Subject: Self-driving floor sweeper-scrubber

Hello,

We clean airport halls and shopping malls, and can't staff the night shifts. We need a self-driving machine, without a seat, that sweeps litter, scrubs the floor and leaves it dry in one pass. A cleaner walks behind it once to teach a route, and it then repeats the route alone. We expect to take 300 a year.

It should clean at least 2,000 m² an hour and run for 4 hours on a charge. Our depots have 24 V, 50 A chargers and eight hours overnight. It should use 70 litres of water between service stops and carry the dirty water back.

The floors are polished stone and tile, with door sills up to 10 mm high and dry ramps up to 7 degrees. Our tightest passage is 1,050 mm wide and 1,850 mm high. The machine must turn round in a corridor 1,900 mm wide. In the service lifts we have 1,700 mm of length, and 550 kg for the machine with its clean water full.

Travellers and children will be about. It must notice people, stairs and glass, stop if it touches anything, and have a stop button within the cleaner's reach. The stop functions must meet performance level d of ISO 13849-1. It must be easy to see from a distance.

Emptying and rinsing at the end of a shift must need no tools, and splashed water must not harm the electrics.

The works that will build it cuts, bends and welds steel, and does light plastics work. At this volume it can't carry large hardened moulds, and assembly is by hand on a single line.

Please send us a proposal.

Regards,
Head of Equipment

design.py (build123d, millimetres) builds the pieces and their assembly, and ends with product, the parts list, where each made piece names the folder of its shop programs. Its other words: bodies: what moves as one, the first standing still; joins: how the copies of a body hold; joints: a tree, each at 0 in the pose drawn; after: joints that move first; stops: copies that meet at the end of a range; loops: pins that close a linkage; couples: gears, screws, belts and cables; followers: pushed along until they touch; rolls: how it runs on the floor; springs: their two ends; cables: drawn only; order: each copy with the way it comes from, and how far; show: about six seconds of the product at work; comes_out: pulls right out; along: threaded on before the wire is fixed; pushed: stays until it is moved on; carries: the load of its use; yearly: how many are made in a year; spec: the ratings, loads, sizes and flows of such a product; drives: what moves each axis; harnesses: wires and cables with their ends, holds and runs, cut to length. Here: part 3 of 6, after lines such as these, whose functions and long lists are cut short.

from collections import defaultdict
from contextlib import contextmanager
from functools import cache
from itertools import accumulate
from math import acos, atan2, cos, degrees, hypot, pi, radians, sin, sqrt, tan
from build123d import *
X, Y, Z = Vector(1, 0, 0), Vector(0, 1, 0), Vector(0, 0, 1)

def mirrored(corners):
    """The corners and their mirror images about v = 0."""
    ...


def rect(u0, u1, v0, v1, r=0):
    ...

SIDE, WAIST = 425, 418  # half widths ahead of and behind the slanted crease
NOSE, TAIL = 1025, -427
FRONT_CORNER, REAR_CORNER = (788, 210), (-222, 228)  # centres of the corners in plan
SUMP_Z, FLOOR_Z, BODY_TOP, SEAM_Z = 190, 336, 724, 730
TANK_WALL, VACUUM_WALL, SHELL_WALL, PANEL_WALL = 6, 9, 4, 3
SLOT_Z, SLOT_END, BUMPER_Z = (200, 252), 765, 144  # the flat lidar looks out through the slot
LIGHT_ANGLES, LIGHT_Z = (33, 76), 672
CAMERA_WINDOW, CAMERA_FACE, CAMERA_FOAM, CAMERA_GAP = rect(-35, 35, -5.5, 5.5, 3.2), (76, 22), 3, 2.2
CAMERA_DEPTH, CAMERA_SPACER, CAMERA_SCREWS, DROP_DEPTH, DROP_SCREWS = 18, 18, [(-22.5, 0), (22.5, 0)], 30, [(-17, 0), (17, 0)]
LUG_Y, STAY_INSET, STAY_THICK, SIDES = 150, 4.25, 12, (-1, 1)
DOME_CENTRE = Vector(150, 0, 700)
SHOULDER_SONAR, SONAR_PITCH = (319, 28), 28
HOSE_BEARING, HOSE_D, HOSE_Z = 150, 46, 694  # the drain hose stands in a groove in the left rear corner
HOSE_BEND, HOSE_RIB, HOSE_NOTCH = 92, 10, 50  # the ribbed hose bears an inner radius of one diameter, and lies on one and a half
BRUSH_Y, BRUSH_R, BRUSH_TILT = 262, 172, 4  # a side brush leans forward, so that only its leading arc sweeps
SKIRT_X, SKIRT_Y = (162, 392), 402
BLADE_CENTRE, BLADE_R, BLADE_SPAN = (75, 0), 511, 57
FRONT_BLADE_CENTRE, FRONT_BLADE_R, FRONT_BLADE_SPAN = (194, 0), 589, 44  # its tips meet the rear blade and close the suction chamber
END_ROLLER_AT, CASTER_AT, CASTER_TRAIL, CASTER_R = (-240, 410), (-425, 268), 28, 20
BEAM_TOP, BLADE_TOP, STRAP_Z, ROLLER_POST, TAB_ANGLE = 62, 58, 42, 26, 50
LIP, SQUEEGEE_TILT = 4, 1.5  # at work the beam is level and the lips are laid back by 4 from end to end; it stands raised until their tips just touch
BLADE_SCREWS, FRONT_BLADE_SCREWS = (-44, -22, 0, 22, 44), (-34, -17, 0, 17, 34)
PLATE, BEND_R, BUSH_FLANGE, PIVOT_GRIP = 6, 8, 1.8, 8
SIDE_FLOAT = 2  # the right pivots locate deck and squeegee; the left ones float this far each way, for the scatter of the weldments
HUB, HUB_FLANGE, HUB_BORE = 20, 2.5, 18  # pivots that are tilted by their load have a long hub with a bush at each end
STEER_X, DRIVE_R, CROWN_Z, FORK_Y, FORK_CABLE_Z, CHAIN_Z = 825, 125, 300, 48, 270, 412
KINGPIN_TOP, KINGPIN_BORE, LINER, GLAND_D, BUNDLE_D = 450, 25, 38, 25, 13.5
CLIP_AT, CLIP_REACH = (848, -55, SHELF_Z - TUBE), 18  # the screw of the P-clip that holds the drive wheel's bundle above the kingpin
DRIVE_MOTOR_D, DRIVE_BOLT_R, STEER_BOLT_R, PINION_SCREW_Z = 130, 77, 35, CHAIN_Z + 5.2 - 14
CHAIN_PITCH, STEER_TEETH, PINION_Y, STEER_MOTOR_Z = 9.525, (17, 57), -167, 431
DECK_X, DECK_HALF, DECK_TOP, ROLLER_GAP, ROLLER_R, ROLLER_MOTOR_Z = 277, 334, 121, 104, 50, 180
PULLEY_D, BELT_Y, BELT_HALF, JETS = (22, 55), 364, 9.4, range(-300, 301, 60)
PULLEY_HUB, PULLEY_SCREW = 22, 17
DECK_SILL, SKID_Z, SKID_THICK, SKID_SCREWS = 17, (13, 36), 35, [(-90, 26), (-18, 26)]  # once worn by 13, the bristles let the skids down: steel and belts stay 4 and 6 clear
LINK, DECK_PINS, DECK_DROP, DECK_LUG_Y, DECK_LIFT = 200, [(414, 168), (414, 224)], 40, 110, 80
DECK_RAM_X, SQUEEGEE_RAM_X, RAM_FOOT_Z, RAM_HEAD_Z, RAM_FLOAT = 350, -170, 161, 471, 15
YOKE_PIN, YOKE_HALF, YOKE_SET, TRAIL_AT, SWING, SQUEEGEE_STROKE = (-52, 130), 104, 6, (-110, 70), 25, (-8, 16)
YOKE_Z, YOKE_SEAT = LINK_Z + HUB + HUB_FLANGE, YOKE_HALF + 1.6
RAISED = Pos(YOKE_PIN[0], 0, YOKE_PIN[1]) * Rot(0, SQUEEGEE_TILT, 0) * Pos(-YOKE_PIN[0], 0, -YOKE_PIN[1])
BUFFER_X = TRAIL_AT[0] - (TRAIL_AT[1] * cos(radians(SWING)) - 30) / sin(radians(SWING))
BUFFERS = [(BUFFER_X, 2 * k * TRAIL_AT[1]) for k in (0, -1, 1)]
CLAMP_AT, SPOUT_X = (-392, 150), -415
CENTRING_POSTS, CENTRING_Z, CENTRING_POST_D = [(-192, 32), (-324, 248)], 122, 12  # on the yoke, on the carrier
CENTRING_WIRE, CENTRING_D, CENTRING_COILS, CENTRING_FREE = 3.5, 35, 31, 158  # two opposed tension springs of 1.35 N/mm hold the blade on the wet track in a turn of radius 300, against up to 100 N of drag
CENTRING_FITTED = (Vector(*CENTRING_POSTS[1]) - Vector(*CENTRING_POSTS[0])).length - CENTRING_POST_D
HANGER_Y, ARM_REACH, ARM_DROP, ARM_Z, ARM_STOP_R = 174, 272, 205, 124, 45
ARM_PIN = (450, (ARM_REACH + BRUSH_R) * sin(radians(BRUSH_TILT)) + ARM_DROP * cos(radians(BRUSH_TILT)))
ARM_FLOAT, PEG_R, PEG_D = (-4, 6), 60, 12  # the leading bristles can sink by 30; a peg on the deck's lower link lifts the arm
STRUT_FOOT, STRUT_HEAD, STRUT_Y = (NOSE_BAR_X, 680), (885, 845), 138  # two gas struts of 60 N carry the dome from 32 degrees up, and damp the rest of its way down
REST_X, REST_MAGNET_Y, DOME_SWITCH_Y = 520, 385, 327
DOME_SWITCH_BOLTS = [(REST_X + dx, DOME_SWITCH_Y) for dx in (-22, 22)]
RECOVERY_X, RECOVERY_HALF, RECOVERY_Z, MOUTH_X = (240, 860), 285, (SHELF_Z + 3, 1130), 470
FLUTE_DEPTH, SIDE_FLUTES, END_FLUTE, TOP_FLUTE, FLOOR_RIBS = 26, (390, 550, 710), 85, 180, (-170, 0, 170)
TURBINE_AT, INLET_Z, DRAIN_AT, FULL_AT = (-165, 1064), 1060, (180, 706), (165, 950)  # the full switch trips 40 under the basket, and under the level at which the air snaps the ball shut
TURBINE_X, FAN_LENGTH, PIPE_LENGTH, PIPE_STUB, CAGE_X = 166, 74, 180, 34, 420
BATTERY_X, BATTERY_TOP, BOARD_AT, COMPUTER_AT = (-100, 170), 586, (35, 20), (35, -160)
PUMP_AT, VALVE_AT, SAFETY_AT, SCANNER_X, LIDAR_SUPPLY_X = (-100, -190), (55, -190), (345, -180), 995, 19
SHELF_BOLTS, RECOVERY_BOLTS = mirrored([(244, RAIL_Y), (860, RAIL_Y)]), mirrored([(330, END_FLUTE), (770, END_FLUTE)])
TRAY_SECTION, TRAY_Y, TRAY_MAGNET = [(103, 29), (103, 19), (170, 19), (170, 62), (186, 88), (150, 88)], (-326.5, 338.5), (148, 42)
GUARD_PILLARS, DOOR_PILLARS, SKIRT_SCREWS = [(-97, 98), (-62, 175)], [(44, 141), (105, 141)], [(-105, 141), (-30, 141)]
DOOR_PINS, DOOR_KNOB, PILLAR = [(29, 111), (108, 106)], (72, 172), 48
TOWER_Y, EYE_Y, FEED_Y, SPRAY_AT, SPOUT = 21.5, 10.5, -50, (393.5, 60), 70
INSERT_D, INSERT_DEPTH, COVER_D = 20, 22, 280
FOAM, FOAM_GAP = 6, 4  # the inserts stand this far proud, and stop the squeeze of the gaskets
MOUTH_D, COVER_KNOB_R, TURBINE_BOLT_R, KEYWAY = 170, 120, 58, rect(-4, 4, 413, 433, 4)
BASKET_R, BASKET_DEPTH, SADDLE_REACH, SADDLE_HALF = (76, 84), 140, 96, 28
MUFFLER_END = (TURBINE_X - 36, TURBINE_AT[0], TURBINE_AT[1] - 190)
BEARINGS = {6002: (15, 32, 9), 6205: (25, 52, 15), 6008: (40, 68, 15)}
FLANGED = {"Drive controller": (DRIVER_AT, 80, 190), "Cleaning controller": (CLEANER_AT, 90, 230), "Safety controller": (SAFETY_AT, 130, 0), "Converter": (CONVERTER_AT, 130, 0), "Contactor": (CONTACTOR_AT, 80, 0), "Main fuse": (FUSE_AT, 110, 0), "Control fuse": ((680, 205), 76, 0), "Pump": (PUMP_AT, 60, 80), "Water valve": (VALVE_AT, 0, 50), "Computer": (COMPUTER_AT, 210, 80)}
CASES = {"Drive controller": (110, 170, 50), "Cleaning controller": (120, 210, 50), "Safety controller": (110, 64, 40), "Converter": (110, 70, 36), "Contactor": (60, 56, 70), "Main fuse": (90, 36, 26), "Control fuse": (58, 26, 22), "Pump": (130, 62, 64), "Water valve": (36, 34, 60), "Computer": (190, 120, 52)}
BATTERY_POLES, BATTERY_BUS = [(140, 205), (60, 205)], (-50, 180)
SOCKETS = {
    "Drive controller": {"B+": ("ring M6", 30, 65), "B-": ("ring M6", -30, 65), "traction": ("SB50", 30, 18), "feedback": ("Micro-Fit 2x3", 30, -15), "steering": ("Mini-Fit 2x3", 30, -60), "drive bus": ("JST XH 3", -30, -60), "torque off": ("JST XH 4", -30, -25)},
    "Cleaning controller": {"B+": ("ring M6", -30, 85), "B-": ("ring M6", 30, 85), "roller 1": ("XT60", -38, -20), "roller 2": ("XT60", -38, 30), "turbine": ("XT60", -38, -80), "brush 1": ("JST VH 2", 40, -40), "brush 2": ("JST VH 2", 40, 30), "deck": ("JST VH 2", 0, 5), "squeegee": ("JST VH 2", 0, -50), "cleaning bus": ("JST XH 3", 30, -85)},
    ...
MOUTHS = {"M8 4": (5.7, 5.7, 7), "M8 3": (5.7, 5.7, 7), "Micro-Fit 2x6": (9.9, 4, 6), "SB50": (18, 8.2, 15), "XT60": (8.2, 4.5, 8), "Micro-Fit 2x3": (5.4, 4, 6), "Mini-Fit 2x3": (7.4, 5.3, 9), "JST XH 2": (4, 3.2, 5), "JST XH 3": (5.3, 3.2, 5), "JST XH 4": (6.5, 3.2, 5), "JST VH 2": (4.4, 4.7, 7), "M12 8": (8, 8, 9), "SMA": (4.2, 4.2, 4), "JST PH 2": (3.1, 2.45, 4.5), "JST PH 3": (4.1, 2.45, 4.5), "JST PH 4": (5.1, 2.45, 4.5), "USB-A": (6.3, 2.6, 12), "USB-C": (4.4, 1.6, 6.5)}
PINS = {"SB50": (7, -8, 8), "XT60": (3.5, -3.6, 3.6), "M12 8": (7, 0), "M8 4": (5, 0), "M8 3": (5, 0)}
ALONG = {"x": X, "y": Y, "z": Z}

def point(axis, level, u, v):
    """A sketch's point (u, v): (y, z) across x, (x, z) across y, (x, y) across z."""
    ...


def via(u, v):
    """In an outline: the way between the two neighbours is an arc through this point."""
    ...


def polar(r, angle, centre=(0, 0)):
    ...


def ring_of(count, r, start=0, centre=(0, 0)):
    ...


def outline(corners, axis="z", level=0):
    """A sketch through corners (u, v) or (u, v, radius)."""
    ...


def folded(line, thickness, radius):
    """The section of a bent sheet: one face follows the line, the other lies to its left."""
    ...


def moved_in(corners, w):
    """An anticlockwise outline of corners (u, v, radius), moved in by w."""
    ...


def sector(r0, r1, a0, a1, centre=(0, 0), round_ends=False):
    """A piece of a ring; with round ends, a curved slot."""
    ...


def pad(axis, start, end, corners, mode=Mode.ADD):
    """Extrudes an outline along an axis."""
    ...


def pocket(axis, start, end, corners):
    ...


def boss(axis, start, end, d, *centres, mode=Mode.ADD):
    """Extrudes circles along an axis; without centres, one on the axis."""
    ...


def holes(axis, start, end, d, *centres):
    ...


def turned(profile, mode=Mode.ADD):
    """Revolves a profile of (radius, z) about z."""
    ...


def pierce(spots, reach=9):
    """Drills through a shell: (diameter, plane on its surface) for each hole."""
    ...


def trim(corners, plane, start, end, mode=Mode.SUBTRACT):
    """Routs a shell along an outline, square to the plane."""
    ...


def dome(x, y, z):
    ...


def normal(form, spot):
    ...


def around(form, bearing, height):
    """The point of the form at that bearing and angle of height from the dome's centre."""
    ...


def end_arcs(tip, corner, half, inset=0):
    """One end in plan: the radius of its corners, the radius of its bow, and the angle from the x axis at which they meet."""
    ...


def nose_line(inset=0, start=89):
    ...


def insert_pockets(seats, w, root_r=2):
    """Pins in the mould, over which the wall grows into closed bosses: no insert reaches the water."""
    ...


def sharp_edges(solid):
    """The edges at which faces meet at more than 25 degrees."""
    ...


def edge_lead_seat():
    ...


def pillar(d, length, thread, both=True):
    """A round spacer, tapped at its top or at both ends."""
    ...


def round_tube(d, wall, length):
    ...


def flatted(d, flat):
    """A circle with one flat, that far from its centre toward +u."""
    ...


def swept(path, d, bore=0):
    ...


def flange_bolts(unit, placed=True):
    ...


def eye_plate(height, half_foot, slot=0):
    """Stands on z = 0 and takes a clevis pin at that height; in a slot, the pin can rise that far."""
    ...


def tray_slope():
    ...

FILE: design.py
def make_tray_back():
    with BuildPart() as part:
        pad("z", -1.5, 0, rect(1, tray_slope().length, *TRAY_Y))
    return part.part


def make_tray_handle():
    with BuildPart() as part:
        pad("z", 0, 3, [(-22, 0), (22, 0), (22, 54, 12), (-22, 54, 12)])
        pocket("z", 0, 3, rect(-16, 16, 12, 47, 8))
    return part.part


def make_tray_end():
    with BuildPart() as part:
        pad("y", 0, 1.5, [(*corner, r) for corner, r in zip(TRAY_SECTION, (0, 3, 3, 0, 0, 0))])
    return part.part


def make_roller_bearing_housing():
    """Seats 32 N7 for two 6002 bearings; z = 0 is the face that it is screwed to."""
    with BuildPart() as part:
        turned([(16.4, -22), (20.5, -22), (21, -21.5), (21, 0), (34, 0), (34, 6), (16.4, 6), (15.99, 5.6), (15.99, -3), (14, -3), (14, -13), (15.99, -13), (15.99, -21.6)])
        holes("z", 0, 6, 5.5, *ring_of(3, 28))
    return part.part


def make_roller_spacer():
    """Between the inner rings, so that the shaft is pressed in past the balls"""
    return round_tube(20, 2, 10)


def roller_shaft(shoulder, tail):
    """Its hub enters the roller's core, and its bearing seat is 15 j5; z = 0 is the side plate's outer face."""
    turned([(0, -52), (13.5, -52), (15, -50.5), (15, -26), (9.5, -26), (9.5, shoulder), (7.5, shoulder), *tail])


def make_drive_shaft():
    with BuildPart() as part:
        roller_shaft(-22, [(7.5, 45.5), (7, 46), (0, 46)])
        pocket("z", 30, 46, rect(6.5, 9, -6, 6))
        for side in SIDES:
            pocket("z", -52, -26, rect(side * 12, side * 16, -12, 12))
    return part.part


def make_idler_shaft():
    with BuildPart() as part:
        roller_shaft(PLATE - 22, [(7.5, 12), (7.15, 12), (7.15, 13.3), (7.5, 13.3), (7.5, 16.5), (7, 17), (0, 17)])
    return part.part


def make_guard_pillar():
    return pillar(14, PILLAR, 6, both=False)


def skirt_layer(outer, thickness, low, screw_d=6.6, notch=()):
    corners = rect(SKIRT_X[0] - DECK_X, SKIRT_X[1] - DECK_X, low, 152, 2)
    if notch:
        corners[1:2] = [(notch[0], low, 2), (*notch, 4), (corners[1][0], notch[1], 2)]
    with BuildPart() as part:
        pad("y", -outer, thickness - outer, corners)
        holes("y", -410, -380, 6.6, *DOOR_PILLARS)
        holes("y", -410, -380, screw_d, *SKIRT_SCREWS)
    return part.part


def make_belt_guard():
    face = -DECK_HALF - PLATE - PILLAR
    with BuildPart() as part:
        pad("y", face - 2, face, [(-108, DECK_SILL + 2, 10), (-10, DECK_SILL + 2, 2), (34, 205, 2), (-30, 205, 20), (-76, 182, 10), (-108, 104, 10)])
        holes("y", face - 2, face, 6.6, *GUARD_PILLARS)
        holes("y", face - 2, face, 5.5, *SKID_SCREWS)
    return part.part


def shroud_strip(line):
    """Two of them keep fingers from the belt; water runs out at their feet."""
    with BuildPart() as part:
        pad("y", -DECK_HALF - PLATE - PILLAR, -DECK_HALF - PLATE - 10, folded(line, 1.5, 1.5))
    return part.part


def make_inner_belt_shroud():
    return shroud_strip([(-7, SKID_Z[1] + 1), (33, 204), (8, 204)])


def make_outer_belt_shroud():
    return shroud_strip([(7, 204), (-17, 204), (-96, 70), (-96, SKID_Z[1] + 1)])


def make_deck_skid():
    """The deck's lowest hard point: it rides over sills on its ramps, and closes the guard under the belt."""
    (sole, top), face = SKID_Z, -DECK_HALF - PLATE - PILLAR
    with BuildPart() as part:
        pad("y", face, face + SKID_THICK, [(-128, top, 2), (-128, top - 6, 2), (-98, sole, 20), (-26, sole, 20), (-10, sole + 8, 2), (-10, top, 2)])
        holes("y", face, face + PILLAR, PULLEY_D[1] + 10, (-ROLLER_GAP / 2, ROLLER_R))
        holes("y", face, face + PILLAR, 6, *SKID_SCREWS)
    return part.part


def make_right_skirt():
    return skirt_layer(SKIRT_Y, 4, 1)


def make_left_skirt():
    """The tray passes through a notch in the corner next to the tyre"""
    lip, top = TRAY_SECTION[4]
    return skirt_layer(SKIRT_Y, 4, 1, notch=(DECK_X - lip - 3, top + 4))


def make_skirt_strip():
    return skirt_layer(SKIRT_Y + 2, 2, 130)


def make_skirt_bar():
    return skirt_layer(SKIRT_Y - 4, 4, 130, 6)


def make_link():
    with BuildPart() as part:
        pad("z", 0, PLATE, rect(-15, LINK + 15, -15, 15, 15))
        holes("z", 0, PLATE, 12, (0, 0), (LINK, 0))
    return part.part


def make_torsion_tube():
    return round_tube(20, 2, 2 * (DECK_LUG_Y + PLATE + BUSH_FLANGE) + SIDE_FLOAT)


def make_lift_peg():
    with BuildPart() as part:
        boss("z", 0, 70, PEG_D)
    return part.part


def clevis_pin(grip):
    """Groove for an E-clip DIN 6799 8."""
    with BuildPart() as part:
        turned([(0, 3), (7, 3), (7.5, 2.5), (7.5, 0), (5, 0), (5, -grip), (4, -grip), (4, -grip - 1.05), (5, -grip - 1.05), (5, -grip - 3.2), (4.2, -grip - 4), (0, -grip - 4)])
    return part.part


def make_head_pin():
    return clevis_pin(2 * (TOWER_Y + PLATE) + 0.5)


def make_foot_pin():
    return clevis_pin(2 * (EYE_Y + PLATE) + 0.5)


def brush_arm(side):
    """The origin is its pin. The brush floats on it by their weight, between the ends of the slot; with the deck up it lies level on the peg."""
    near, x, shelf = HANGER_Y + PLATE + HUB_FLANGE, ARM_REACH, ARM_Z - ARM_DROP
    ledge = DECK_PINS[0][1] + DECK_DROP + (DECK_LIFT - DECK_DROP) * PEG_R / LINK + PEG_D / 2 - ARM_PIN[1]
    with BuildPart() as part:
        pad("x", x - 45, x + 45, [(side * u, *rest) for u, *rest in folded([(near, shelf + 26), (near, shelf), (BRUSH_Y + 42, shelf)], PLATE, BEND_R)])
        pad("y", side * near, side * (near + PLATE), [(-24, -24, 20), (62, -24, 6), (80, ledge, 6), (130, ledge, 30), (200, shelf + 22, 20), (x + 45, shelf + 22), (x + 45, -30, 10), (230, -20, 40), (140, 26, 60), (-24, 26, 20)])
        holes("y", -300, 300, 30.3)
        pocket("y", -300, 300, sector(ARM_STOP_R - 5.15, ARM_STOP_R + 5.15, BRUSH_TILT - ARM_FLOAT[1], BRUSH_TILT - ARM_FLOAT[0], round_ends=True))
        holes("z", shelf, shelf + PLATE, 26.3, (x, side * BRUSH_Y))
        holes("z", shelf, shelf + PLATE, 5.5, *ring_of(4, 26, 45, (x, side * BRUSH_Y)))
    return part.part


def make_arm_hub():
    return round_tube(30, (30 - HUB_BORE) / 2, HUB)


def make_right_brush_arm():
    return brush_arm(-1)


def make_left_brush_arm():
    return brush_arm(1)


# ---------------------------------------------------------------- squeegee
def make_squeegee_yoke():
    """Its pivot screws are clamped in upright slots, which set the blades' pitch and roll"""
    x, z = YOKE_PIN
    with BuildPart() as part:
        pad("x", x - 20, x + 20, folded([(-YOKE_HALF, z + 18), (-YOKE_HALF, YOKE_Z), (YOKE_HALF, YOKE_Z), (YOKE_HALF, z + 18)], PLATE, 2 * PLATE))
        pad("z", YOKE_Z, YOKE_Z + PLATE, mirrored([(x, 82), (TRAIL_AT[0] + 15, 82, 30), (BUFFER_X + 12, 156, 14), (BUFFER_X - 16, 156, 14)]))
        pocket("y", -120, 120, rect(x - 4.15, x + 4.15, z - YOKE_SET - 4.15, z + YOKE_SET + 4.15, 4.15))
        holes("z", YOKE_Z, YOKE_Z + PLATE, 12.2, *mirrored([TRAIL_AT]))
        holes("z", YOKE_Z, YOKE_Z + PLATE, 8, *BUFFERS)
        holes("z", YOKE_Z, YOKE_Z + PLATE, 10.2, *mirrored(CENTRING_POSTS[:1]))
    return part.part


def make_trailing_link():
    with BuildPart() as part:
        pad("z", 0, HUB, rect(-16, LINK + 16, -15, 15))
        holes("z", 0, HUB, HUB_BORE, (0, 0), (LINK, 0))
    return part.part


def yoke_eye_at():
    """The actuator's foot pin, on the level yoke."""
    return (RAISED.inverse() * Pos(SQUEEGEE_RAM_X, 0, RAM_FOOT_Z)).position


def make_yoke_eye():
    return eye_plate(yoke_eye_at().Z - YOKE_Z - PLATE, 17)


def make_squeegee_carrier():
    x, (ear_x, ear_y) = TRAIL_AT[0] - LINK, CENTRING_POSTS[1]
    with BuildPart() as part:
        pad("z", BEAM_TOP, BEAM_TOP + PLATE, mirrored([(x + 18, 90, 16), (ear_x + 15, ear_y + 15, 12), (ear_x - 15, ear_y + 15, 12), (-372, 172, 14), (-410, 172, 10), (-425, 36, 8), (-362, 36, 14)]))
        holes("z", BEAM_TOP, BEAM_TOP + PLATE, 12.2, *mirrored([(x, TRAIL_AT[1])]))
        holes("z", BEAM_TOP, BEAM_TOP + PLATE, 10.2, *mirrored(CENTRING_POSTS[1:]))
        for u, v in mirrored([CLAMP_AT]):  # open slots let the beam go on impact
            pocket("z", BEAM_TOP, BEAM_TOP + PLATE, rect(u - 40, u + 4.5, v - 4.5, v + 4.5, 4.5))
    return part.part


def centring_post(foot):
    """Welded into its plate, whose top is z = 0; the groove takes a centring spring's hook"""
    groove, half, r = CENTRING_Z - foot, (CENTRING_WIRE + 0.3) / 2, CENTRING_POST_D / 2
    with BuildPart() as part:
        turned([(0, -5), (4.5, -5), (5, -4.5), (5, 0), (r, 0), (r, groove - half), (4, groove - half), (4, groove + half), (r, groove + half), (r, groove + 6.2), (r - 0.8, groove + 7), (0, groove + 7)])
    return part.part


def make_yoke_post():
    return centring_post(YOKE_Z + PLATE)


def make_carrier_post():
    return centring_post(BEAM_TOP + PLATE)


def make_centring_spring():
    return round_tube(CENTRING_D, CENTRING_WIRE, CENTRING_FITTED)


def make_squeegee_beam():
    rear, front = (lambda a: polar(BLADE_R + 12, 180 - a, BLADE_CENTRE)), (lambda a: polar(FRONT_BLADE_R - 15, 180 - a, FRONT_BLADE_CENTRE))
    with BuildPart() as part:
        pad("z", BEAM_TOP - 4, BEAM_TOP, [rear(-55), via(*rear(0)), rear(55), front(FRONT_BLADE_SPAN + 1), via(*front(0)), front(-FRONT_BLADE_SPAN - 1)])
        boss("z", BEAM_TOP - 4, BEAM_TOP, 34, *mirrored([END_ROLLER_AT]))
        for x, y in mirrored([CASTER_AT]):
            pad("z", BEAM_TOP - 4, BEAM_TOP, rect(x - 17, x + 70, y - 17, y + 17, 16))
        holes("z", BLADE_TOP, BEAM_TOP, 9, *mirrored([CASTER_AT]))
        holes("z", BLADE_TOP, BEAM_TOP, 8, *mirrored([CLAMP_AT]))
        holes("z", BLADE_TOP, BEAM_TOP, 33, (SPOUT_X, 0))
    return part.part

def strip_seat(front, offset, angle):
    """A plane on the rear or front wall, that far out from its blade's side."""
    centre, r, way = (FRONT_BLADE_CENTRE, FRONT_BLADE_R, -1) if front else (BLADE_CENTRE, BLADE_R, 1)
    return Plane((*polar(r + way * offset, 180 + angle, centre), STRAP_Z), x_dir=Z, z_dir=(*polar(way, 180 + angle), 0))


def strip_holes(front, offset, d):
    return [(d, strip_seat(front, offset, a)) for a in (FRONT_BLADE_SCREWS if front else BLADE_SCREWS)]


def curved_strip(front, offsets, span, low, high, hole_d, notches=()):
    centre, r, way = (FRONT_BLADE_CENTRE, FRONT_BLADE_R, -1) if front else (BLADE_CENTRE, BLADE_R, 1)
    with BuildPart() as part:
        pad("z", low, high, sector(*sorted(r + way * o for o in offsets), 180 - span, 180 + span, centre))
        pierce(strip_holes(front, 0, hole_d))
        for angle in notches:
            trim(rect(-STRAP_Z - LIP - 1, 9 - STRAP_Z, -3, 3), strip_seat(front, 0, angle), -2, 6)
    return part.part


def make_rear_wall():
    return curved_strip(False, (-PLATE, 0), 49.5, 22, BLADE_TOP, 5)


def make_front_wall():
    return curved_strip(True, (-PLATE, 0), 36.5, 22, BLADE_TOP, 5)


def make_rear_blade():
    return curved_strip(False, (0, 4), BLADE_SPAN, -LIP, BLADE_TOP, 6)


def make_front_blade():
    return curved_strip(True, (0, 4), FRONT_BLADE_SPAN, -LIP, BLADE_TOP, 6, range(-28, 29, 8))


def make_rear_strap():
    return curved_strip(False, (4, 6), 51, 30, BLADE_TOP - 2, 6)


def make_front_strap():
    return curved_strip(True, (4, 6), 43, 30, BLADE_TOP - 2, 6)


def make_beam_tab():
    """Hangs from the beam under an end roller, and keeps the end of the rear strap on its blade."""
    with BuildPart() as part:
        pad("z", 0, 4, [(BLADE_TOP - STRAP_Z, -18), (BLADE_TOP - STRAP_Z, 18), (-14, 18, 3), (-14, -18, 3)])
    return part.part


def make_spout():
    """Mitred at 45 degrees through the origin."""
    with BuildPart() as part:
        boss("z", -25, SPOUT, 40)
        holes("z", -25, SPOUT, 37)
        pocket("y", -30, 30, [(-30, -30), (30, 30), (30, -30)])
    return part.part


def make_roller_post():
    return pillar(20, ROLLER_POST, 8, both=False)


def make_end_roller():
    with BuildPart() as part:
        turned([(5.1, 0), (52, 0, 3), (52, 22, 3), (5.1, 22)])
    return part.part


# ---------------------------------------------------------------- recovery tank
@cache
def recovery_form(w=0):
    """Fluted against the vacuum: no flat is wider than 130, but the one under the cover and the slope ahead of it. It steps down under the roof lid's hinge."""
    (back, front), (low, top), half = RECOVERY_X, RECOVERY_Z, RECOVERY_HALF
    flute = [(-32, 0, 18), (-17, FLUTE_DEPTH, 10), (17, FLUTE_DEPTH, 10), (32, 0, 18)]
    plan = [*[(front - d, END_FLUTE + u, r) for u, d, r in flute], (front, half, 60), *[(x - u, half - d, r) for x in SIDE_FLUTES[::-1] for u, d, r in flute], (back, half, 60), *[(back + d, END_FLUTE - u, r) for u, d, r in flute]]
    roof = [(-400, 600, 10), (400, 600, 10), (400, top - 90, 10), (TOP_FLUTE + 54, top, 30), *[(-s * TOP_FLUTE - u, top - d, r) for s in SIDES for u, d, r in flute], (-TOP_FLUTE - 54, top, 30), (-400, top - 90, 10)]
    with BuildPart() as part:
        pad("z", low + w, top + 20, moved_in(mirrored(plan), w))
        pad("x", 0, 1000, moved_in(roof, w), Mode.INTERSECT)
        pad("y", -400, 400, moved_in([(100, 600, 10), (900, 600, 10), (900, 1002, 10), (660, 1046, 14), (620, top + 40, 10), (100, top + 40, 10)], w), Mode.INTERSECT)
        for y in FLOOR_RIBS:
            rib = extrude(outline(rect(back + 50 - w, front - 50 + w, y - 30 - w, y + 30 + w, 24 + w), "z", low), amount=36 + w, dir=Z, taper=3, mode=Mode.PRIVATE).solid()
            add(rib.fillet(8 + w, rib.edges().group_by(Axis.Z)[-1]), mode=Mode.SUBTRACT)
        fillet(sharp_edges(part.part), 12 - w)
        insert_pockets(recovery_inserts(), w)
    return part.part


def rear_wall_seat(spot):
    return Plane((RECOVERY_X[0], *spot), x_dir=Z, z_dir=-X)


def recovery_inserts(proud=0):
    return [*[Plane((*s, RECOVERY_Z[0]), z_dir=-Z) for s in RECOVERY_BOLTS], *[Plane((*s, RECOVERY_Z[1] + proud)) for s in ring_of(4, COVER_KNOB_R, 45, (MOUTH_X, 0))]]


def recovery_holes():
    return [(d, rear_wall_seat(s)) for d, s in ((40, TURBINE_AT), (40, (0, INLET_Z)), (40, DRAIN_AT), (16, FULL_AT))]


def mouth_edge():
    """The notch passes the basket's saddle one way only."""
    half, back = SADDLE_HALF + 1, MOUTH_X - SADDLE_REACH - 1
    root = MOUTH_X - sqrt(MOUTH_D**2 / 4 - half**2)
    return [(root, -half), via(MOUTH_X + MOUTH_D / 2, 0), (root, half), (back, half, 4), (back, -half, 4)]


def make_recovery_tank():
    with BuildPart() as part:
        add(recovery_form())
        add(recovery_form(VACUUM_WALL), mode=Mode.SUBTRACT)
        pocket("z", RECOVERY_Z[1] - 10, RECOVERY_Z[1], mouth_edge())
        pierce(recovery_holes(), VACUUM_WALL + 1)
    return part.part


def disc(d, thickness, bore, bolts):
    with BuildPart() as part:
        boss("z", 0, thickness, d)
        holes("z", 0, thickness, INSERT_D + 1 if bore else 9, *bolts)
        if bore:
            holes("z", 0, thickness, bore)
    return part.part


def make_tank_cover():
    return disc(COVER_D, 8, 0, ring_of(4, COVER_KNOB_R, 45))


def make_cover_gasket():
    return disc(COVER_D, FOAM, 200, ring_of(4, COVER_KNOB_R, 45))


def make_inlet_pipe():
    return round_tube(40, 3, PIPE_LENGTH)


def make_drain_pipe():
    return round_tube(40, 3, 50)


def make_basket_saddle():
    """Cemented round the basket's inlet: it keys the basket in the mouth, and drops over the last 10 of the inlet pipe."""
    inlet = INLET_Z - RECOVERY_Z[1]
    with BuildPart() as part:
        pad("z", inlet - 24, -0.1, rect(-SADDLE_REACH, -60, -SADDLE_HALF, SADDLE_HALF, 4))
        turned([(0, -BASKET_DEPTH), (BASKET_R[0] + 0.1, -BASKET_DEPTH), (BASKET_R[1] + 0.1, 0), (0, 0)], Mode.SUBTRACT)
        pocket("x", -SADDLE_REACH, -83, [(-23, inlet - 24), (-21.5, inlet), via(0, inlet + 21.5), (21.5, inlet), (23, inlet - 24)])
        holes("x", -83, -60, 38, (0, inlet))
    return part.part


# ---------------------------------------------------------------- standard parts
def screw(name):
    """ISO 4762 cap screws, ISO 7380 button screws and ISO 4026 set screws, by their names."""
    d, length = map(int, name.rpartition("M")[2].split("x"))
    if name.startswith("Cap"):
        r, key = {3: (2.75, 2.5), 5: (4.25, 4), 6: (5, 5), 8: (6.5, 6), 10: (8, 8)}[d]
        head, top = [(r, 0), (r, 0.9 * d), (r - 0.1 * d, d)], d
    elif name.startswith("Button"):
        r, key = {5: (4.75, 3), 6: (5.25, 4)}[d]
        head, top = [(r, 0), (r, 0.4), via(0.78 * r, 0.36 * d), (0.42 * d, 0.55 * d)], 0.55 * d
    else:
        head, top, key = [], 0, d / 2
    with BuildPart() as part:
        turned([(0, -length), (d / 2 - 0.5, -length), (d / 2, 0.5 - length), (d / 2, 0), *head, (0, top)])
        pocket("z", top - 0.4 * d, top, hexagon(key))
    return part.part


def hexagon(across):
    return ring_of(6, across / sqrt(3))


def stepped(bore, *steps):
    """A round part from steps (diameter, from z, to z)."""
    with BuildPart() as part:
        for d, start, end in steps:
            boss("z", start, end, d)
        if bore:
            holes("z", -500, 500, bore)
    return part.part


def nut(d, across, height):
    with BuildPart() as part:
        pad("z", 0, height, hexagon(across))
        holes("z", 0, height, d)
    return part.part


def shoulder_screw(grip, shoulder=10):
    """ISO 7379; z = 0 is the shoulder's end."""
    thread, length, head, height, key = {10: (8, 13, 16, 7, 5), 16: (12, 18, 24, 11, 8)}[shoulder]
    with BuildPart() as part:
        add(stepped(0, (thread, -length, 0), (shoulder - 0.03, 0, grip), (head, grip, grip + height)))
        pocket("z", grip + 3, grip + height, hexagon(key))
    return part.part


def clip(groove, outside, thickness, mouth):
    with BuildPart() as part:
        add(stepped(groove, (outside, 0, thickness)))
        pocket("z", 0, thickness, rect(0, outside, -mouth / 2, mouth / 2))
    return part.part


def bearing_ring(size, side):
    """The outer ring with its raceway, or with side -1 the inner ring with the balls."""
    bore, outside, width = BEARINGS[size]
    seat, gap = (outside if side > 0 else bore) / 2, (2 * bore + outside) / 6 + 0.05 * side
    with BuildPart() as part:
        turned([(seat, 0), (gap, 0), (gap, width / 4), via(gap + width / 6, width / 2), (gap, 3 * width / 4), (gap, width), (seat, width)])
    return part.part


def make_tank_insert():
    """Pressed into its boss while the moulding is hot, and gripped as that shrinks; its barbs and knurls aren't drawn"""
    with BuildPart() as part:
        turned([(0, 0), (INSERT_D / 2 + 0.04, 0), (INSERT_D / 2 + 0.04, 0.2 - INSERT_DEPTH, 9), (0, 0.2 - INSERT_DEPTH)])
        holes("z", -15, 0, 8)
    return part.part


def make_kingpin_nut():
    with BuildPart() as part:
        turned([(20, 0), (25, 0), (29, 2.3), (29, 9), (20, 9)])
        for x, y in ring_of(4, 29.5):
            pocket("z", 0, 9, rect(x - 3, x + 3, y - 3, y + 3))
    return part.part


def make_tie_mount():
    with BuildPart() as part:
        pad("z", 0, 1.5, rect(-10, 10, -10, 10, 2))
        pad("z", 1.5, 5, rect(-5, 5, -3, 3))
        pocket("z", 1.5, 3.5, rect(-2.7, 2.7, -3, 3))
    return part.part


def make_cable_gland():
    with BuildPart() as part:
        turned([(0, -10), (GLAND_D / 2, -10), (GLAND_D / 2, 0), (14, 0), (14, 18, 4), (0, 18)])
        pad("z", 0, 4, hexagon(29))
        holes("z", -10, 4, 20)
        holes("z", 4, 18, BUNDLE_D)
    return part.part


def make_p_clip():
    loop = (CLIP_REACH, BUNDLE_D / 2 + 2.5)
    with BuildPart() as part:
        pad("y", -7.5, 7.5, rect(-7, CLIP_REACH, 0, 2))
        boss("y", -7.5, 7.5, BUNDLE_D + 5, loop)
        holes("y", -7.5, 7.5, BUNDLE_D, loop)
        holes("z", 0, 2, 6.4)
    return part.part


def make_key():
    with BuildPart() as part:
        pad("x", 16, 23, KEYWAY)
    return part.part


def star_knob(d, height, stud):
    with BuildPart() as part:
        boss("z", height - 16, height, d)
        holes("z", height - 16, height, 0.3 * d, *ring_of(6, 0.53 * d))
        chamfer(part.edges().group_by(Axis.Z)[-1], 1.5)
        turned([(0, 0), (10, 0), (0.3 * d, height - 16), (0, height - 16)])
        if stud:
            boss("z", -stud, 0, 8)
        else:
            holes("z", 0, 22, 8)
    return part.part


# ---------------------------------------------------------------- bought units
def make_drive_motor():
    """z is the wheel's axis, from its middle: barrel with the gears and the motor's inner half, flange, outer half, brake."""
    with BuildPart() as part:
        add(stepped(0, (160, -62, 36), (176, 36, FORK_Y), (DRIVE_MOTOR_D, FORK_Y, 116), (86, 116, 144)))
        holes("z", 36, FORK_Y, 8, *ring_of(6, DRIVE_BOLT_R))
    return part.part


def make_drive_wheel():
    with BuildPart() as part:
        turned([(0, -70), (86, -70, 8), (90, -40), (DRIVE_R, -40, 10), (DRIVE_R, 40, 10), (92, 40), (88, 34), (80.1, 34), (80.1, -62.1), (0, -62.1)])
    return part.part


def gear_motor(steps, shaft, thread, bolt_r):
    """Its face is on z = 0 with the pilot below it, and the case above."""
    with BuildPart() as part:
        add(stepped(0, *steps))
        holes("z", -10, 20, shaft + 0.1)
        holes("z", 0, 12, thread, *ring_of(4, bolt_r, 45))
    return part.part


def motor_shaft(d, length, flat_length, thread=0):
    with BuildPart() as part:
        boss("z", -length, 19.9, d)
        pocket("z", -length, flat_length - length, rect(d / 2 - 1, d, -d, d))
        if thread:
            holes("z", -length, 14 - length, thread)
    return part.part


def make_steering_motor_shaft():
    """With its key DIN 6885 6x6x20."""
    with BuildPart() as part:
        add(motor_shaft(20, 36, 22))
        pad("x", -12.5, -6.5, rect(-3, 3, -35, -15, 3))
    return part.part


def pitch_radius(teeth):
    return CHAIN_PITCH / 2 / sin(pi / teeth)


def sprocket(teeth, bore, hub, height):
    """For 06B chain; z = 0 is the underside of the teeth."""
    r = pitch_radius(teeth)
    gap = [(3.4, -4), (0, -3.25), via(-3.25, 0), (0, 3.25), (3.4, 4)]
    with BuildPart() as part:
        pad("z", 0, 5.2, [(*polar(hypot(r + u, v), degrees(atan2(v, r + u)) + 360 * k / teeth), *arc) for k in range(teeth) for u, v, *arc in gap])
        boss("z", 0, height, hub)
        if bore == 40:
            boss("z", -2, 0, 48)
            pocket("z", -2, height, rect(0, 23.3, -4, 4))
        else:
            holes("x", 0, hub, 5, (0, 14))
            pocket("z", 0, height, rect(-12.8, 0, -3, 3))
        holes("z", -2, height, bore)
    return part.part


def loop_line(small, large, span):
    """The line round a large wheel at the origin and a small one that far along u."""
    lean = degrees(acos((large - small) / span))
    return [polar(large, lean), via(-large, 0), polar(large, -lean), polar(small, -lean, (span, 0)), via(span + small, 0), polar(small, lean, (span, 0))]


def make_chain():
    """Side plates as two bands, with the rollers of the free spans"""
    small, large = map(pitch_radius, STEER_TEETH)
    line = loop_line(small, large, -PINION_Y)
    start, end = Vector(*line[0]), Vector(*line[5])
    with BuildPart() as part:
        for z in (-1.3, 5.2):
            pad("z", z, z + 1.3, loop_line(small + 4, large + 4, -PINION_Y))
        pocket("z", -2, 7, loop_line(small - 4, large - 4, -PINION_Y))
        boss("z", 0, 5.2, 6.35, *mirrored([tuple(start + (end - start).normalized() * (k * CHAIN_PITCH))[:2] for k in range(4, 14)]))
    return part.part


def pulley(d, bore, foot):
    """For an 8PJ belt, whose ribs aren't drawn; z = 0 is the belt's middle"""
    with BuildPart() as part:
        add(stepped(bore, (20, foot, -11.5), (d + 5, -11.5, -10), (d, -10, 10), (d + 5, 10, 11.5), (30, 11.5, PULLEY_HUB)))
        holes("x", 0, 20, 5, (0, PULLEY_SCREW))
    return part.part


def make_belt():
    small, large, span = PULLEY_D[0] / 2, PULLEY_D[1] / 2, hypot(ROLLER_GAP / 2, ROLLER_MOTOR_Z - ROLLER_R)
    with BuildPart() as part:
        pad("z", -BELT_HALF, BELT_HALF, loop_line(small + 3, large + 3, span))
        pocket("z", -BELT_HALF, BELT_HALF, loop_line(small, large, span))
    return part.part


def make_roller_brush():
    """Each row of tufts is drawn as one strip"""
    half = DECK_HALF - 4
    with BuildPart() as part:
        pad("z", -half, half, [polar(r, 20 * k + a) for k in range(18) for r, a in ((29, -4), (ROLLER_R, -4), (ROLLER_R, 4), (29, 4))])
        pocket("z", -half, 42.5 - half, [(12.2, 9.1), via(0, 15.2), (-12.2, 9.1), (-12.2, -9.1), via(0, -15.2), (12.2, -9.1)])
        holes("z", half - 42.5, half, 30.2)  # slips off the idler
        for side in SIDES:
            holes("z", side * (half - 16), side * half, 46)
    return part.part


def make_side_brush():
    with BuildPart() as part:
        turned([(0, 88), (58, 88), (66, 104, 3), (52, 116, 3), (0, 116)])
        tufts = []
        for k in range(90):
            root, tip = Vector(*polar((60, 50)[k % 2], 4 * k), (98, 92)[k % 2]), Vector(*polar(BRUSH_R - 24 * (k % 2), 4 * k), 2.2)
            tufts.append(Solid.make_cone(1.6, 2.8, (tip - root).length, Plane(root, z_dir=tip - root)))
        add(tufts)
        pocket("z", 94, 116, flatted(12.1, 5.05))
        holes("z", 88, 94, 6.6)
    return part.part


def make_actuator_case():
    """The origin is the head pin; the motor lies beside the tube, toward +x."""
    with BuildPart() as part:
        boss("y", 0.5 - TOWER_Y, TOWER_Y - 0.5, 24)
        pad("z", -16, 0, rect(-10, 10, -16, 16))
        pad("z", -58, -16, rect(-20, 58, -20, 20, 18))
        boss("z", -210, -58, 32)
        boss("z", -122, -58, 36, (38, 0))
        holes("y", -30, 30, 10.1)
        holes("z", -210, -62, 20.1)
    return part.part


def make_actuator_rod():
    eye = RAM_FOOT_Z - RAM_HEAD_Z
    with BuildPart() as part:
        boss("z", eye - 12, -142, 20)
        holes("y", -30, 30, 10.1, (0, eye))
    return part.part


def strut_line():
    return Vector(across(STRUT_HEAD)) - Vector(across(STRUT_FOOT))


def strut_eye():
    boss("z", 0.1, PIVOT_GRIP - 0.1, 17)
    holes("z", 0, PIVOT_GRIP, 10.1)


def make_strut_rod():
    """The origin is the face that its eye lies on; x points to the other eye."""
    with BuildPart() as part:
        boss("x", 6, 138, 6, (0, PIVOT_GRIP / 2))
        strut_eye()
    return part.part


def make_strut_tube():
    with BuildPart() as part:
        boss("x", -16, -6, 6, (0, PIVOT_GRIP / 2))
        boss("x", -128, -16, 15, (0, PIVOT_GRIP / 2))
        holes("x", -128, -22, 6.1, (0, PIVOT_GRIP / 2))
        strut_eye()
    return part.part


def make_dome_switch():
    with BuildPart() as part:
        add(slab(60, 24, 0, 11))
        holes("z", 0, 11, 5.5, *[(x - REST_X, 0) for x, _ in DOME_SWITCH_BOLTS])
    return part.part


def make_caster_stem():
    """The origin is on the floor under it. A nut under the beam sets the blades' pressure, and the knob locks it."""
    return stepped(0, (12, 41, 45.1), (30, 45.1, 48), (8, 48, BEAM_TOP + 14))


def make_caster_fork():
    axle = (-CASTER_TRAIL, CASTER_R)
    with BuildPart() as part:
        add(stepped(12.1, (34, 41, 45)))
        for side in SIDES:
            pad("y", side * 8.3, side * 11, [(12, 44), (-12, 44), (axle[0] - 12, axle[1] + 2, 6), (axle[0] + 2, axle[1] - 12, 6), (12, 32)])
        boss("y", -12, 12, 8, axle)
    return part.part


def make_caster_wheel():
    with BuildPart() as part:
        turned([(4.05, -8), (CASTER_R, -8, 4), (CASTER_R, 8, 4), (4.05, 8)])
    return part.part


def slab(length, width, low, high, r=2):
    with BuildPart() as part:
        pad("z", low, high, rect(-length / 2, length / 2, -width / 2, width / 2, r))
    return part.part


def mouth(plug, face, way=1, x=0, y=0):
    """The socket for a plug, sunk that way along z, with its pins where they are thick."""
    u, v, deep = MOUTHS[plug]
    pocket("z", face, face + way * deep, rect(x - u, x + u, y - v, y + v))
    if plug in PINS:
        boss("z", face + way, face + way * deep, PINS[plug][0], *[(x + dx, y) for dx in PINS[plug][1:]])


def m8_recess():
    """The room in a round M8 socket that is sunk along z."""
    (r, _, deep), pin = MOUTHS["M8 4"], PINS["M8 4"][0] / 2
    return Solid.revolve(outline([(0, -1), (r, -1), (r, deep), (pin, deep), (pin, 1), (0, 1)], "y"), 360, Axis.Z)


def with_socket(shape, plug, back, x=0, y=0):
    with BuildPart() as part:
        add(shape)
        mouth(plug, back, x=x, y=y)
    return part.part


def flanged_unit(unit):
    """A case on a flange 4 thick, with its studs and sockets on top."""
    (_, along, across), (length, width, height), sockets = FLANGED[unit], CASES[unit], SOCKETS.get(unit, {})
    with BuildPart() as part:
        add(slab(max(along + 14, length), max(across + 14, width), 0, 4, 4))
        add(slab(length, width, 4, height, 6))
        holes("z", 0, 4, 5.5, *flange_bolts(unit, placed=False))
        for plug, x, y in sockets.values():
            if plug.startswith("ring"):
                boss("z", height, height + 8, 14, (x, y))
                boss("z", height + 8, height + 20, int(plug[-1]), (x, y))
            else:
                u, v, _ = MOUTHS[plug]
                pad("z", height, height + 8, rect(x - u - 2, x + u + 2, y - v - 2, y + v + 2, 2))
                mouth(plug, height + 8, -1, x, y)
        if unit in ("Pump", "Water valve"):
            boss("x", -length / 2 - 16, length / 2 + 16, 10, (0, 30))
    return part.part


def make_battery():
    with BuildPart() as part:
        pad("z", FLOOR_Z, BATTERY_TOP - 5, rect(*BATTERY_X, -243, 243, 6))
        chamfer(part.edges().group_by(Axis.Z)[-1], 3)
        boss("z", BATTERY_TOP - 5, BATTERY_TOP + 8, 18, *BATTERY_POLES)
        boss("z", BATTERY_TOP + 8, BATTERY_TOP + 22, 8, *BATTERY_POLES)
        mouth("JST XH 3", BATTERY_TOP - 5, -1, *BATTERY_BUS)
    return part.part


def make_turbine():
    """z points aft from the fan's face: intake, fan, motor, and a muffler that points down."""
    muffler = (0, TURBINE_X - MUFFLER_END[0])
    with BuildPart() as part:
        add(stepped(0, (40, -26, 0), (138, 0, FAN_LENGTH), (88, FAN_LENGTH, 154)))
        boss("x", -165, -40, 56, muffler)
        boss("x", -190, -165, 40, muffler)
        holes("z", -26, 20, 36)
        holes("x", -190, -60, 36, muffler)
        holes("z", FAN_LENGTH - 12, FAN_LENGTH, 6, *ring_of(3, TURBINE_BOLT_R))
    return part.part


def make_float_cage():
    """Hangs upright on the air pipe, whose axis is z = 0. The ball rises onto its seat 25 below that; it is drawn lying on the cage's floor"""
    with BuildPart() as part:
        boss("z", -115, 25, 70)
        boss("x", -54, -20, HOSE_D)
        turned([(0, -112), (32, -112), (32, -24), (19, -24), (19, -20), (32, -20), (32, 22), (0, 22)], Mode.SUBTRACT)
        holes("x", -54, -34, 39.9)
        pocket("x", -54, -43, rect(-1, 1, -25, 25))  # a band clamps the slit socket on the pipe
        holes("x", -34, -20, 34)
        for axis in "xy":
            for u in (-14, 0, 14):
                pocket(axis, -40, 40, rect(u - 5, u + 5, -108, -28, 3))
        add(Pos(0, 0, -85) * Sphere(28, mode=Mode.PRIVATE))
    return part.part


def make_demister():
    """A cup of knitted mesh, pushed onto the float cage; only its frame is drawn"""
    with BuildPart() as part:
        turned([(0, -118), (40, -118), (40, -26), (34.95, -26), (34.95, -115), (0, -115)])
        for axis in "xy":
            pocket(axis, -45, 45, rect(-21, 21, -108, -32, 3))
    return part.part


def make_debris_basket():
    """The air leaves by slots that lie above the full level and face away from the float cage."""
    (foot, top), floor = BASKET_R, -BASKET_DEPTH
    with BuildPart() as part:
        turned([(0, floor), (foot, floor), (top, 0), (SADDLE_REACH, 0), (SADDLE_REACH, 3), (top - 2, 3), (foot - 2, floor + 2), (0, floor + 2)])
        holes("x", -90, -60, 38, (0, INLET_Z - RECOVERY_Z[1]))
        holes("z", floor, floor + 2, 5, *ring_of(16, 60), *ring_of(10, 40), *ring_of(5, 18))
        for angle in range(-60, 61, 12):
            trim(rect(-115, -25, -3, 3, 3), Plane((0, 0, 0), x_dir=Z, z_dir=(*polar(1, angle), 0)), 70, 90)
    return part.part


def hose_line():
    """The drain hose's path up its groove."""
    spots = [around(dome, HOSE_BEARING, h) for h in (7, 20, 27, 33, 38)]
    return [p - normal(dome, p) * 7 for p in spots]


def make_hose_clip():
    with BuildPart() as part:
        pad("x", -8, 8, rect(-7.8, 7.8, 0, 5))
        pad("x", -8, 8, sector(HOSE_D / 2 - 0.3, HOSE_D / 2 + 0.5, 145, 395, (0, HOSE_D / 2 + 3.5)))
        pocket("x", -8, 8, rect(-7, 7, 0.8, 8))
        holes("z", 0, 1, 5.3)
    return part.part


def make_drain_hose():
    """Its wire helix is drawn as rings, and only where it shows"""
    up = hose_line()
    knee = Vector(DOME_CENTRE.X + DRAIN_AT[0] / tan(radians(HOSE_BEARING)), DRAIN_AT[0], HOSE_Z)
    elbow = up[0] + (up[0] - up[1]) * ((up[0].Z - HOSE_Z) / (up[1].Z - up[0].Z))
    with BuildPart() as part:
        with BuildLine() as path:
            FilletPolyline((RECOVERY_X[0] - 4, *DRAIN_AT), (100, *DRAIN_AT), knee, elbow, *up[1:], radius=[200, 200, HOSE_BEND, 300, 250, 200])
        line = path.wire()
        swept(line, HOSE_D, 40)
        rib = Solid.revolve(outline(rect(HOSE_D / 2 - 1, HOSE_D / 2 + 1.5, -2, 2), "y"), 360, Axis.Z)
        add([Plane(line @ t, z_dir=line % t) * rib for t in (1 - run / line.length for run in range(70, 500, HOSE_RIB))], clean=False)
    return part.part


def make_light_strip():
    r, half = SIDE - FRONT_CORNER[1], (LIGHT_ANGLES[1] - LIGHT_ANGLES[0]) / 2
    with BuildPart() as part:
        pad("z", -17, 17, sector(r, r + 3, -half, half))
        fillet(part.edges().group_by(SortBy.LENGTH)[0], 10)
        boss("x", r - 8, r + 1, 11.4)
        u, v, deep = MOUTHS["JST PH 2"]
        pocket("x", r - 8, r - 8 + deep, rect(-v, v, -u, u))
    return part.part


def make_safety_edge():
    with BuildPart() as part:
        pad("z", BUMPER_Z + 2, BUMPER_Z + 34, nose_line(0, 76) + nose_line(-28, 76)[::-1])
        fillet([e for e in part.edges().filter_by(GeomType.CIRCLE) if any(abs(e.radius - r) < 0.1 for r in end_arcs(NOSE, FRONT_CORNER, SIDE, -28)[:2])], 14)
        add(edge_lead_seat() * m8_recess(), mode=Mode.SUBTRACT)
    return part.part


def make_sonar():
    eyes = ring_of(2, SONAR_PITCH / 2)
    with BuildPart() as part:
        pad("z", 0, 5, rect(-33, 33, -19, 19, 18))
        fillet(part.edges().group_by(Axis.Z)[-1], 2.5)
        boss("z", -22, 0, 21.6, *eyes)
        holes("z", 3, 5, 24, *eyes)
        boss("z", 3, 4.5, 17, *eyes)
        mouth("JST PH 4", -22, x=-SONAR_PITCH / 2)
    return part.part


def make_drop_sensor():
    with BuildPart() as part:
        add(slab(44, 40, -DROP_DEPTH, 0, 4))
        holes("z", -DROP_DEPTH, 6 - DROP_DEPTH, 3, *DROP_SCREWS)
        pocket("y", -12, 12, [(15, 0), (15, -2), (-1, -18), (-15, -4), (-15, 0)])
        mouth("JST PH 3", -DROP_DEPTH)
    return part.part


def make_depth_camera():
    with BuildPart() as part:
        add(slab(*CAMERA_FACE, -CAMERA_DEPTH, 0, 10))
        holes("z", -CAMERA_DEPTH, 5 - CAMERA_DEPTH, 3, *CAMERA_SCREWS)
        mouth("USB-C", -CAMERA_DEPTH)
    return part.part


def make_projector():
    with BuildPart() as part:
        pad("z", 0, 1.5, rect(-15, 15, -7, 7, 4))
        boss("z", -26, 0, 9.8)
        mouth("JST PH 2", -26)
    return part.part


def make_screen():
    with BuildPart() as part:
        add(slab(108, 168, 0, 7, 8))
        add(slab(93, 153, -26, 0, 6))
        pocket("z", 6.4, 7, rect(-44, 44, -76, 76))
        mouth("USB-C", -26)
    return part.part


def round_unit(profile, bolt_r=0):
    with BuildPart() as part:
        turned(profile)
        if bolt_r:
            holes("z", 0, 10, 5, *ring_of(3, bolt_r))
    return part.part


def make_beacon_lens():
    with BuildPart() as part:
        turned([(0, 68), (49, 68), (48, 130, 9), (0, 132)])
        holes("z", 72, 119, 5, *ring_of(32, 49.8))
    return part.part


def studded_unit(neck):
    """Sits behind a panel, with a threaded neck through it and two studs M8 at its back."""
    with BuildPart() as part:
        add(stepped(0, (64, -34, 0), (22, 0, 14), (19, 14, neck)))
        boss("z", -40, -34, 14, *ring_of(2, 19))
        boss("z", -54, -40, 8, *ring_of(2, 19))
    return part.part


def make_wheel_encoder_shaft():
    with BuildPart() as part:
        boss("z", -40, 7, 10)
        pad("z", 7, 24, flatted(10, 4))
        holes("z", 12, 24, 5)
    return part.part


def make_flat_lidar():
    with BuildPart() as part:
        add(slab(48, 48, 0, 20, 5))
        turned([(0, 20), (22, 20), (19, 48, 4), (0, 48)])
        holes("z", 0, 10, 5, *mirrored([(0, 16)]))
        add([Plane((-11, side * 24, 11), z_dir=Y * -side) * m8_recess() for side in SIDES], mode=Mode.SUBTRACT)  # Ethernet on the right, supply on the left
    return part.part


def make_lidar():
    with BuildPart() as part:
        add(round_unit([(0, 0), (56, 0), (56, 10), (52, 10), (52, 58), (56, 58), (56, 78, 7), (0, 81)], 40))
        mouth("M12 8", 0)
        mouth("M8 3", 0, x=LIDAR_SUPPLY_X)
    return part.part


# ---------------------------------------------------------------- where each copy stands, in the order of assembly
PLACES, BODIES, JOINS, BENCHES = defaultdict(list), defaultdict(list), [], [[]]
HERE = Location()
HAND = {-1: "right", 1: "left"}
FLOAT, SIDE_SCREW = {-1: 0, 1: SIDE_FLOAT}, {-1: "Pivot screw", 1: "Long pivot screw"}


def on(x, y, z, way=Z, along=None):
    """A place whose z points that way."""
    return Plane((x, y, z), x_dir=along or (Z if abs(way.X) > 0.9 else X), z_dir=way).location


def across(spot, y=0):
    return [spot[0], y, spot[1]]


def stand(piece, place=HERE, body="frame", **joins):
    """Names the next copy of a piece; joins are given as weld=copy or glue=[copies]."""
    PLACES[piece].append(place.location if isinstance(place, Plane) else place)
    name = f"{piece}-{len(PLACES[piece])}"
    BODIES[body].append(name)
    JOINS.extend([name, other, kind] for kind, others in joins.items() for other in ([others] if isinstance(others, str) else others))
    return name


def nearest(piece, *spot):
    """The name of the copy that stands nearest to a point."""
    return f"{piece}-{1 + min(range(len(PLACES[piece])), key=lambda k: (PLACES[piece][k].position - Vector(*spot)).length)}"


def put(names, way=None, travel=60, **words):
    """A step of the order."""
    BENCHES[-1].append({"put": names, **({"from": list(way), "travel": travel} if way is not None else {}), **words})
    return names


def fit(piece, place=HERE, way=None, travel=60, body="frame", **joins):
    return put([stand(piece, place, body, **joins)], way, travel)[0]


def fasten(piece, axis, level, spots, sign=1, body="frame", frame=HERE, path=None):
    """Screws or nuts that bear on one face and come from the side that it looks to, or along a path."""
    places = [frame * on(*point(axis, level, *s), ALONG[axis] * sign) for s in spots]
    names = [stand(piece, p, body) for p in places]
    return put(names, path=path) if path else put(names, places[0].z_axis.direction, 45)


def fasten_on(piece, seats, body="frame", travel=40, **joins):
    return [fit(piece, seat, seat.z_dir, travel, body, **joins) for seat in seats]


@contextmanager
def bench(name, way=None, travel=100, **words):
    """What is put inside is built aside, and then goes in as one."""
    BENCHES.append([])
    yield
    steps = BENCHES.pop()
    BENCHES[-1].append({"group": name, "steps": steps})
    put(["@" + name], way, travel, **words)


def bearing(size, place, way, inner_body, outer_body, seat):
    """Presses a bearing into its seat, and gives its inner ring's name."""
    return put([stand(f"Inner ring {size}", place, inner_body), stand(f"Outer ring {size}", place, outer_body, press=seat)], way)[0]


def bush(place, eye, body):
    return fit("Pivot bush", place, -place.z_axis.direction, 12, body, press=eye)


def pivot(place, body, *further, piece="Pivot screw"):
    """A shoulder screw in a tapped plate, locked by a nut behind it; further moves lead out of a closed room."""
    for name, seat, travel in ((piece, place, 28), ("Lock nut", place * on(0, 0, -PLATE, -Z), 10)):
        put([stand(name, seat, body)], path=[list(seat.z_axis.direction * travel), *further])


def hub_bushes(place, hub, body):
    for end in (place, place * on(0, 0, HUB + 2 * HUB_FLANGE, -Z)):
        fit("Hub bush", end, -end.z_axis.direction, 20, body, press=hub)


def hub_pivot(place, body):
    """A shoulder screw through a hub, bolted to the plate whose face is the place."""
    fit("Hub screw", place, place.z_axis.direction, 50, body)
    fit("Hub nut", place * on(0, 0, -PLATE, -Z), -place.z_axis.direction, 15, body)

def clevis(piece, x, z, half, body, *further, clip_way=Z):
    put([stand(piece, on(x, -half, z, -Y), body)], path=[[0, -70, 0], *further])
    fit("E-clip", on(x, half + 0.52, z, Y, -clip_way), clip_way, 20, body, snap=f"{piece}-{len(PLACES[piece])}")


def bolt_down(unit, level, sign=1):
    put([stand(unit, on(*FLANGED[unit][0], level, Z * sign))], path=[[0, 0, 100]] if sign > 0 else [[0, 0, -80], [-500, 0, 0]])
    fasten("Washer M5", "z", level + 4 * sign, flange_bolts(unit), sign)
    fasten("Cap screw M5x10", "z", level + 5 * sign, flange_bolts(unit), sign)
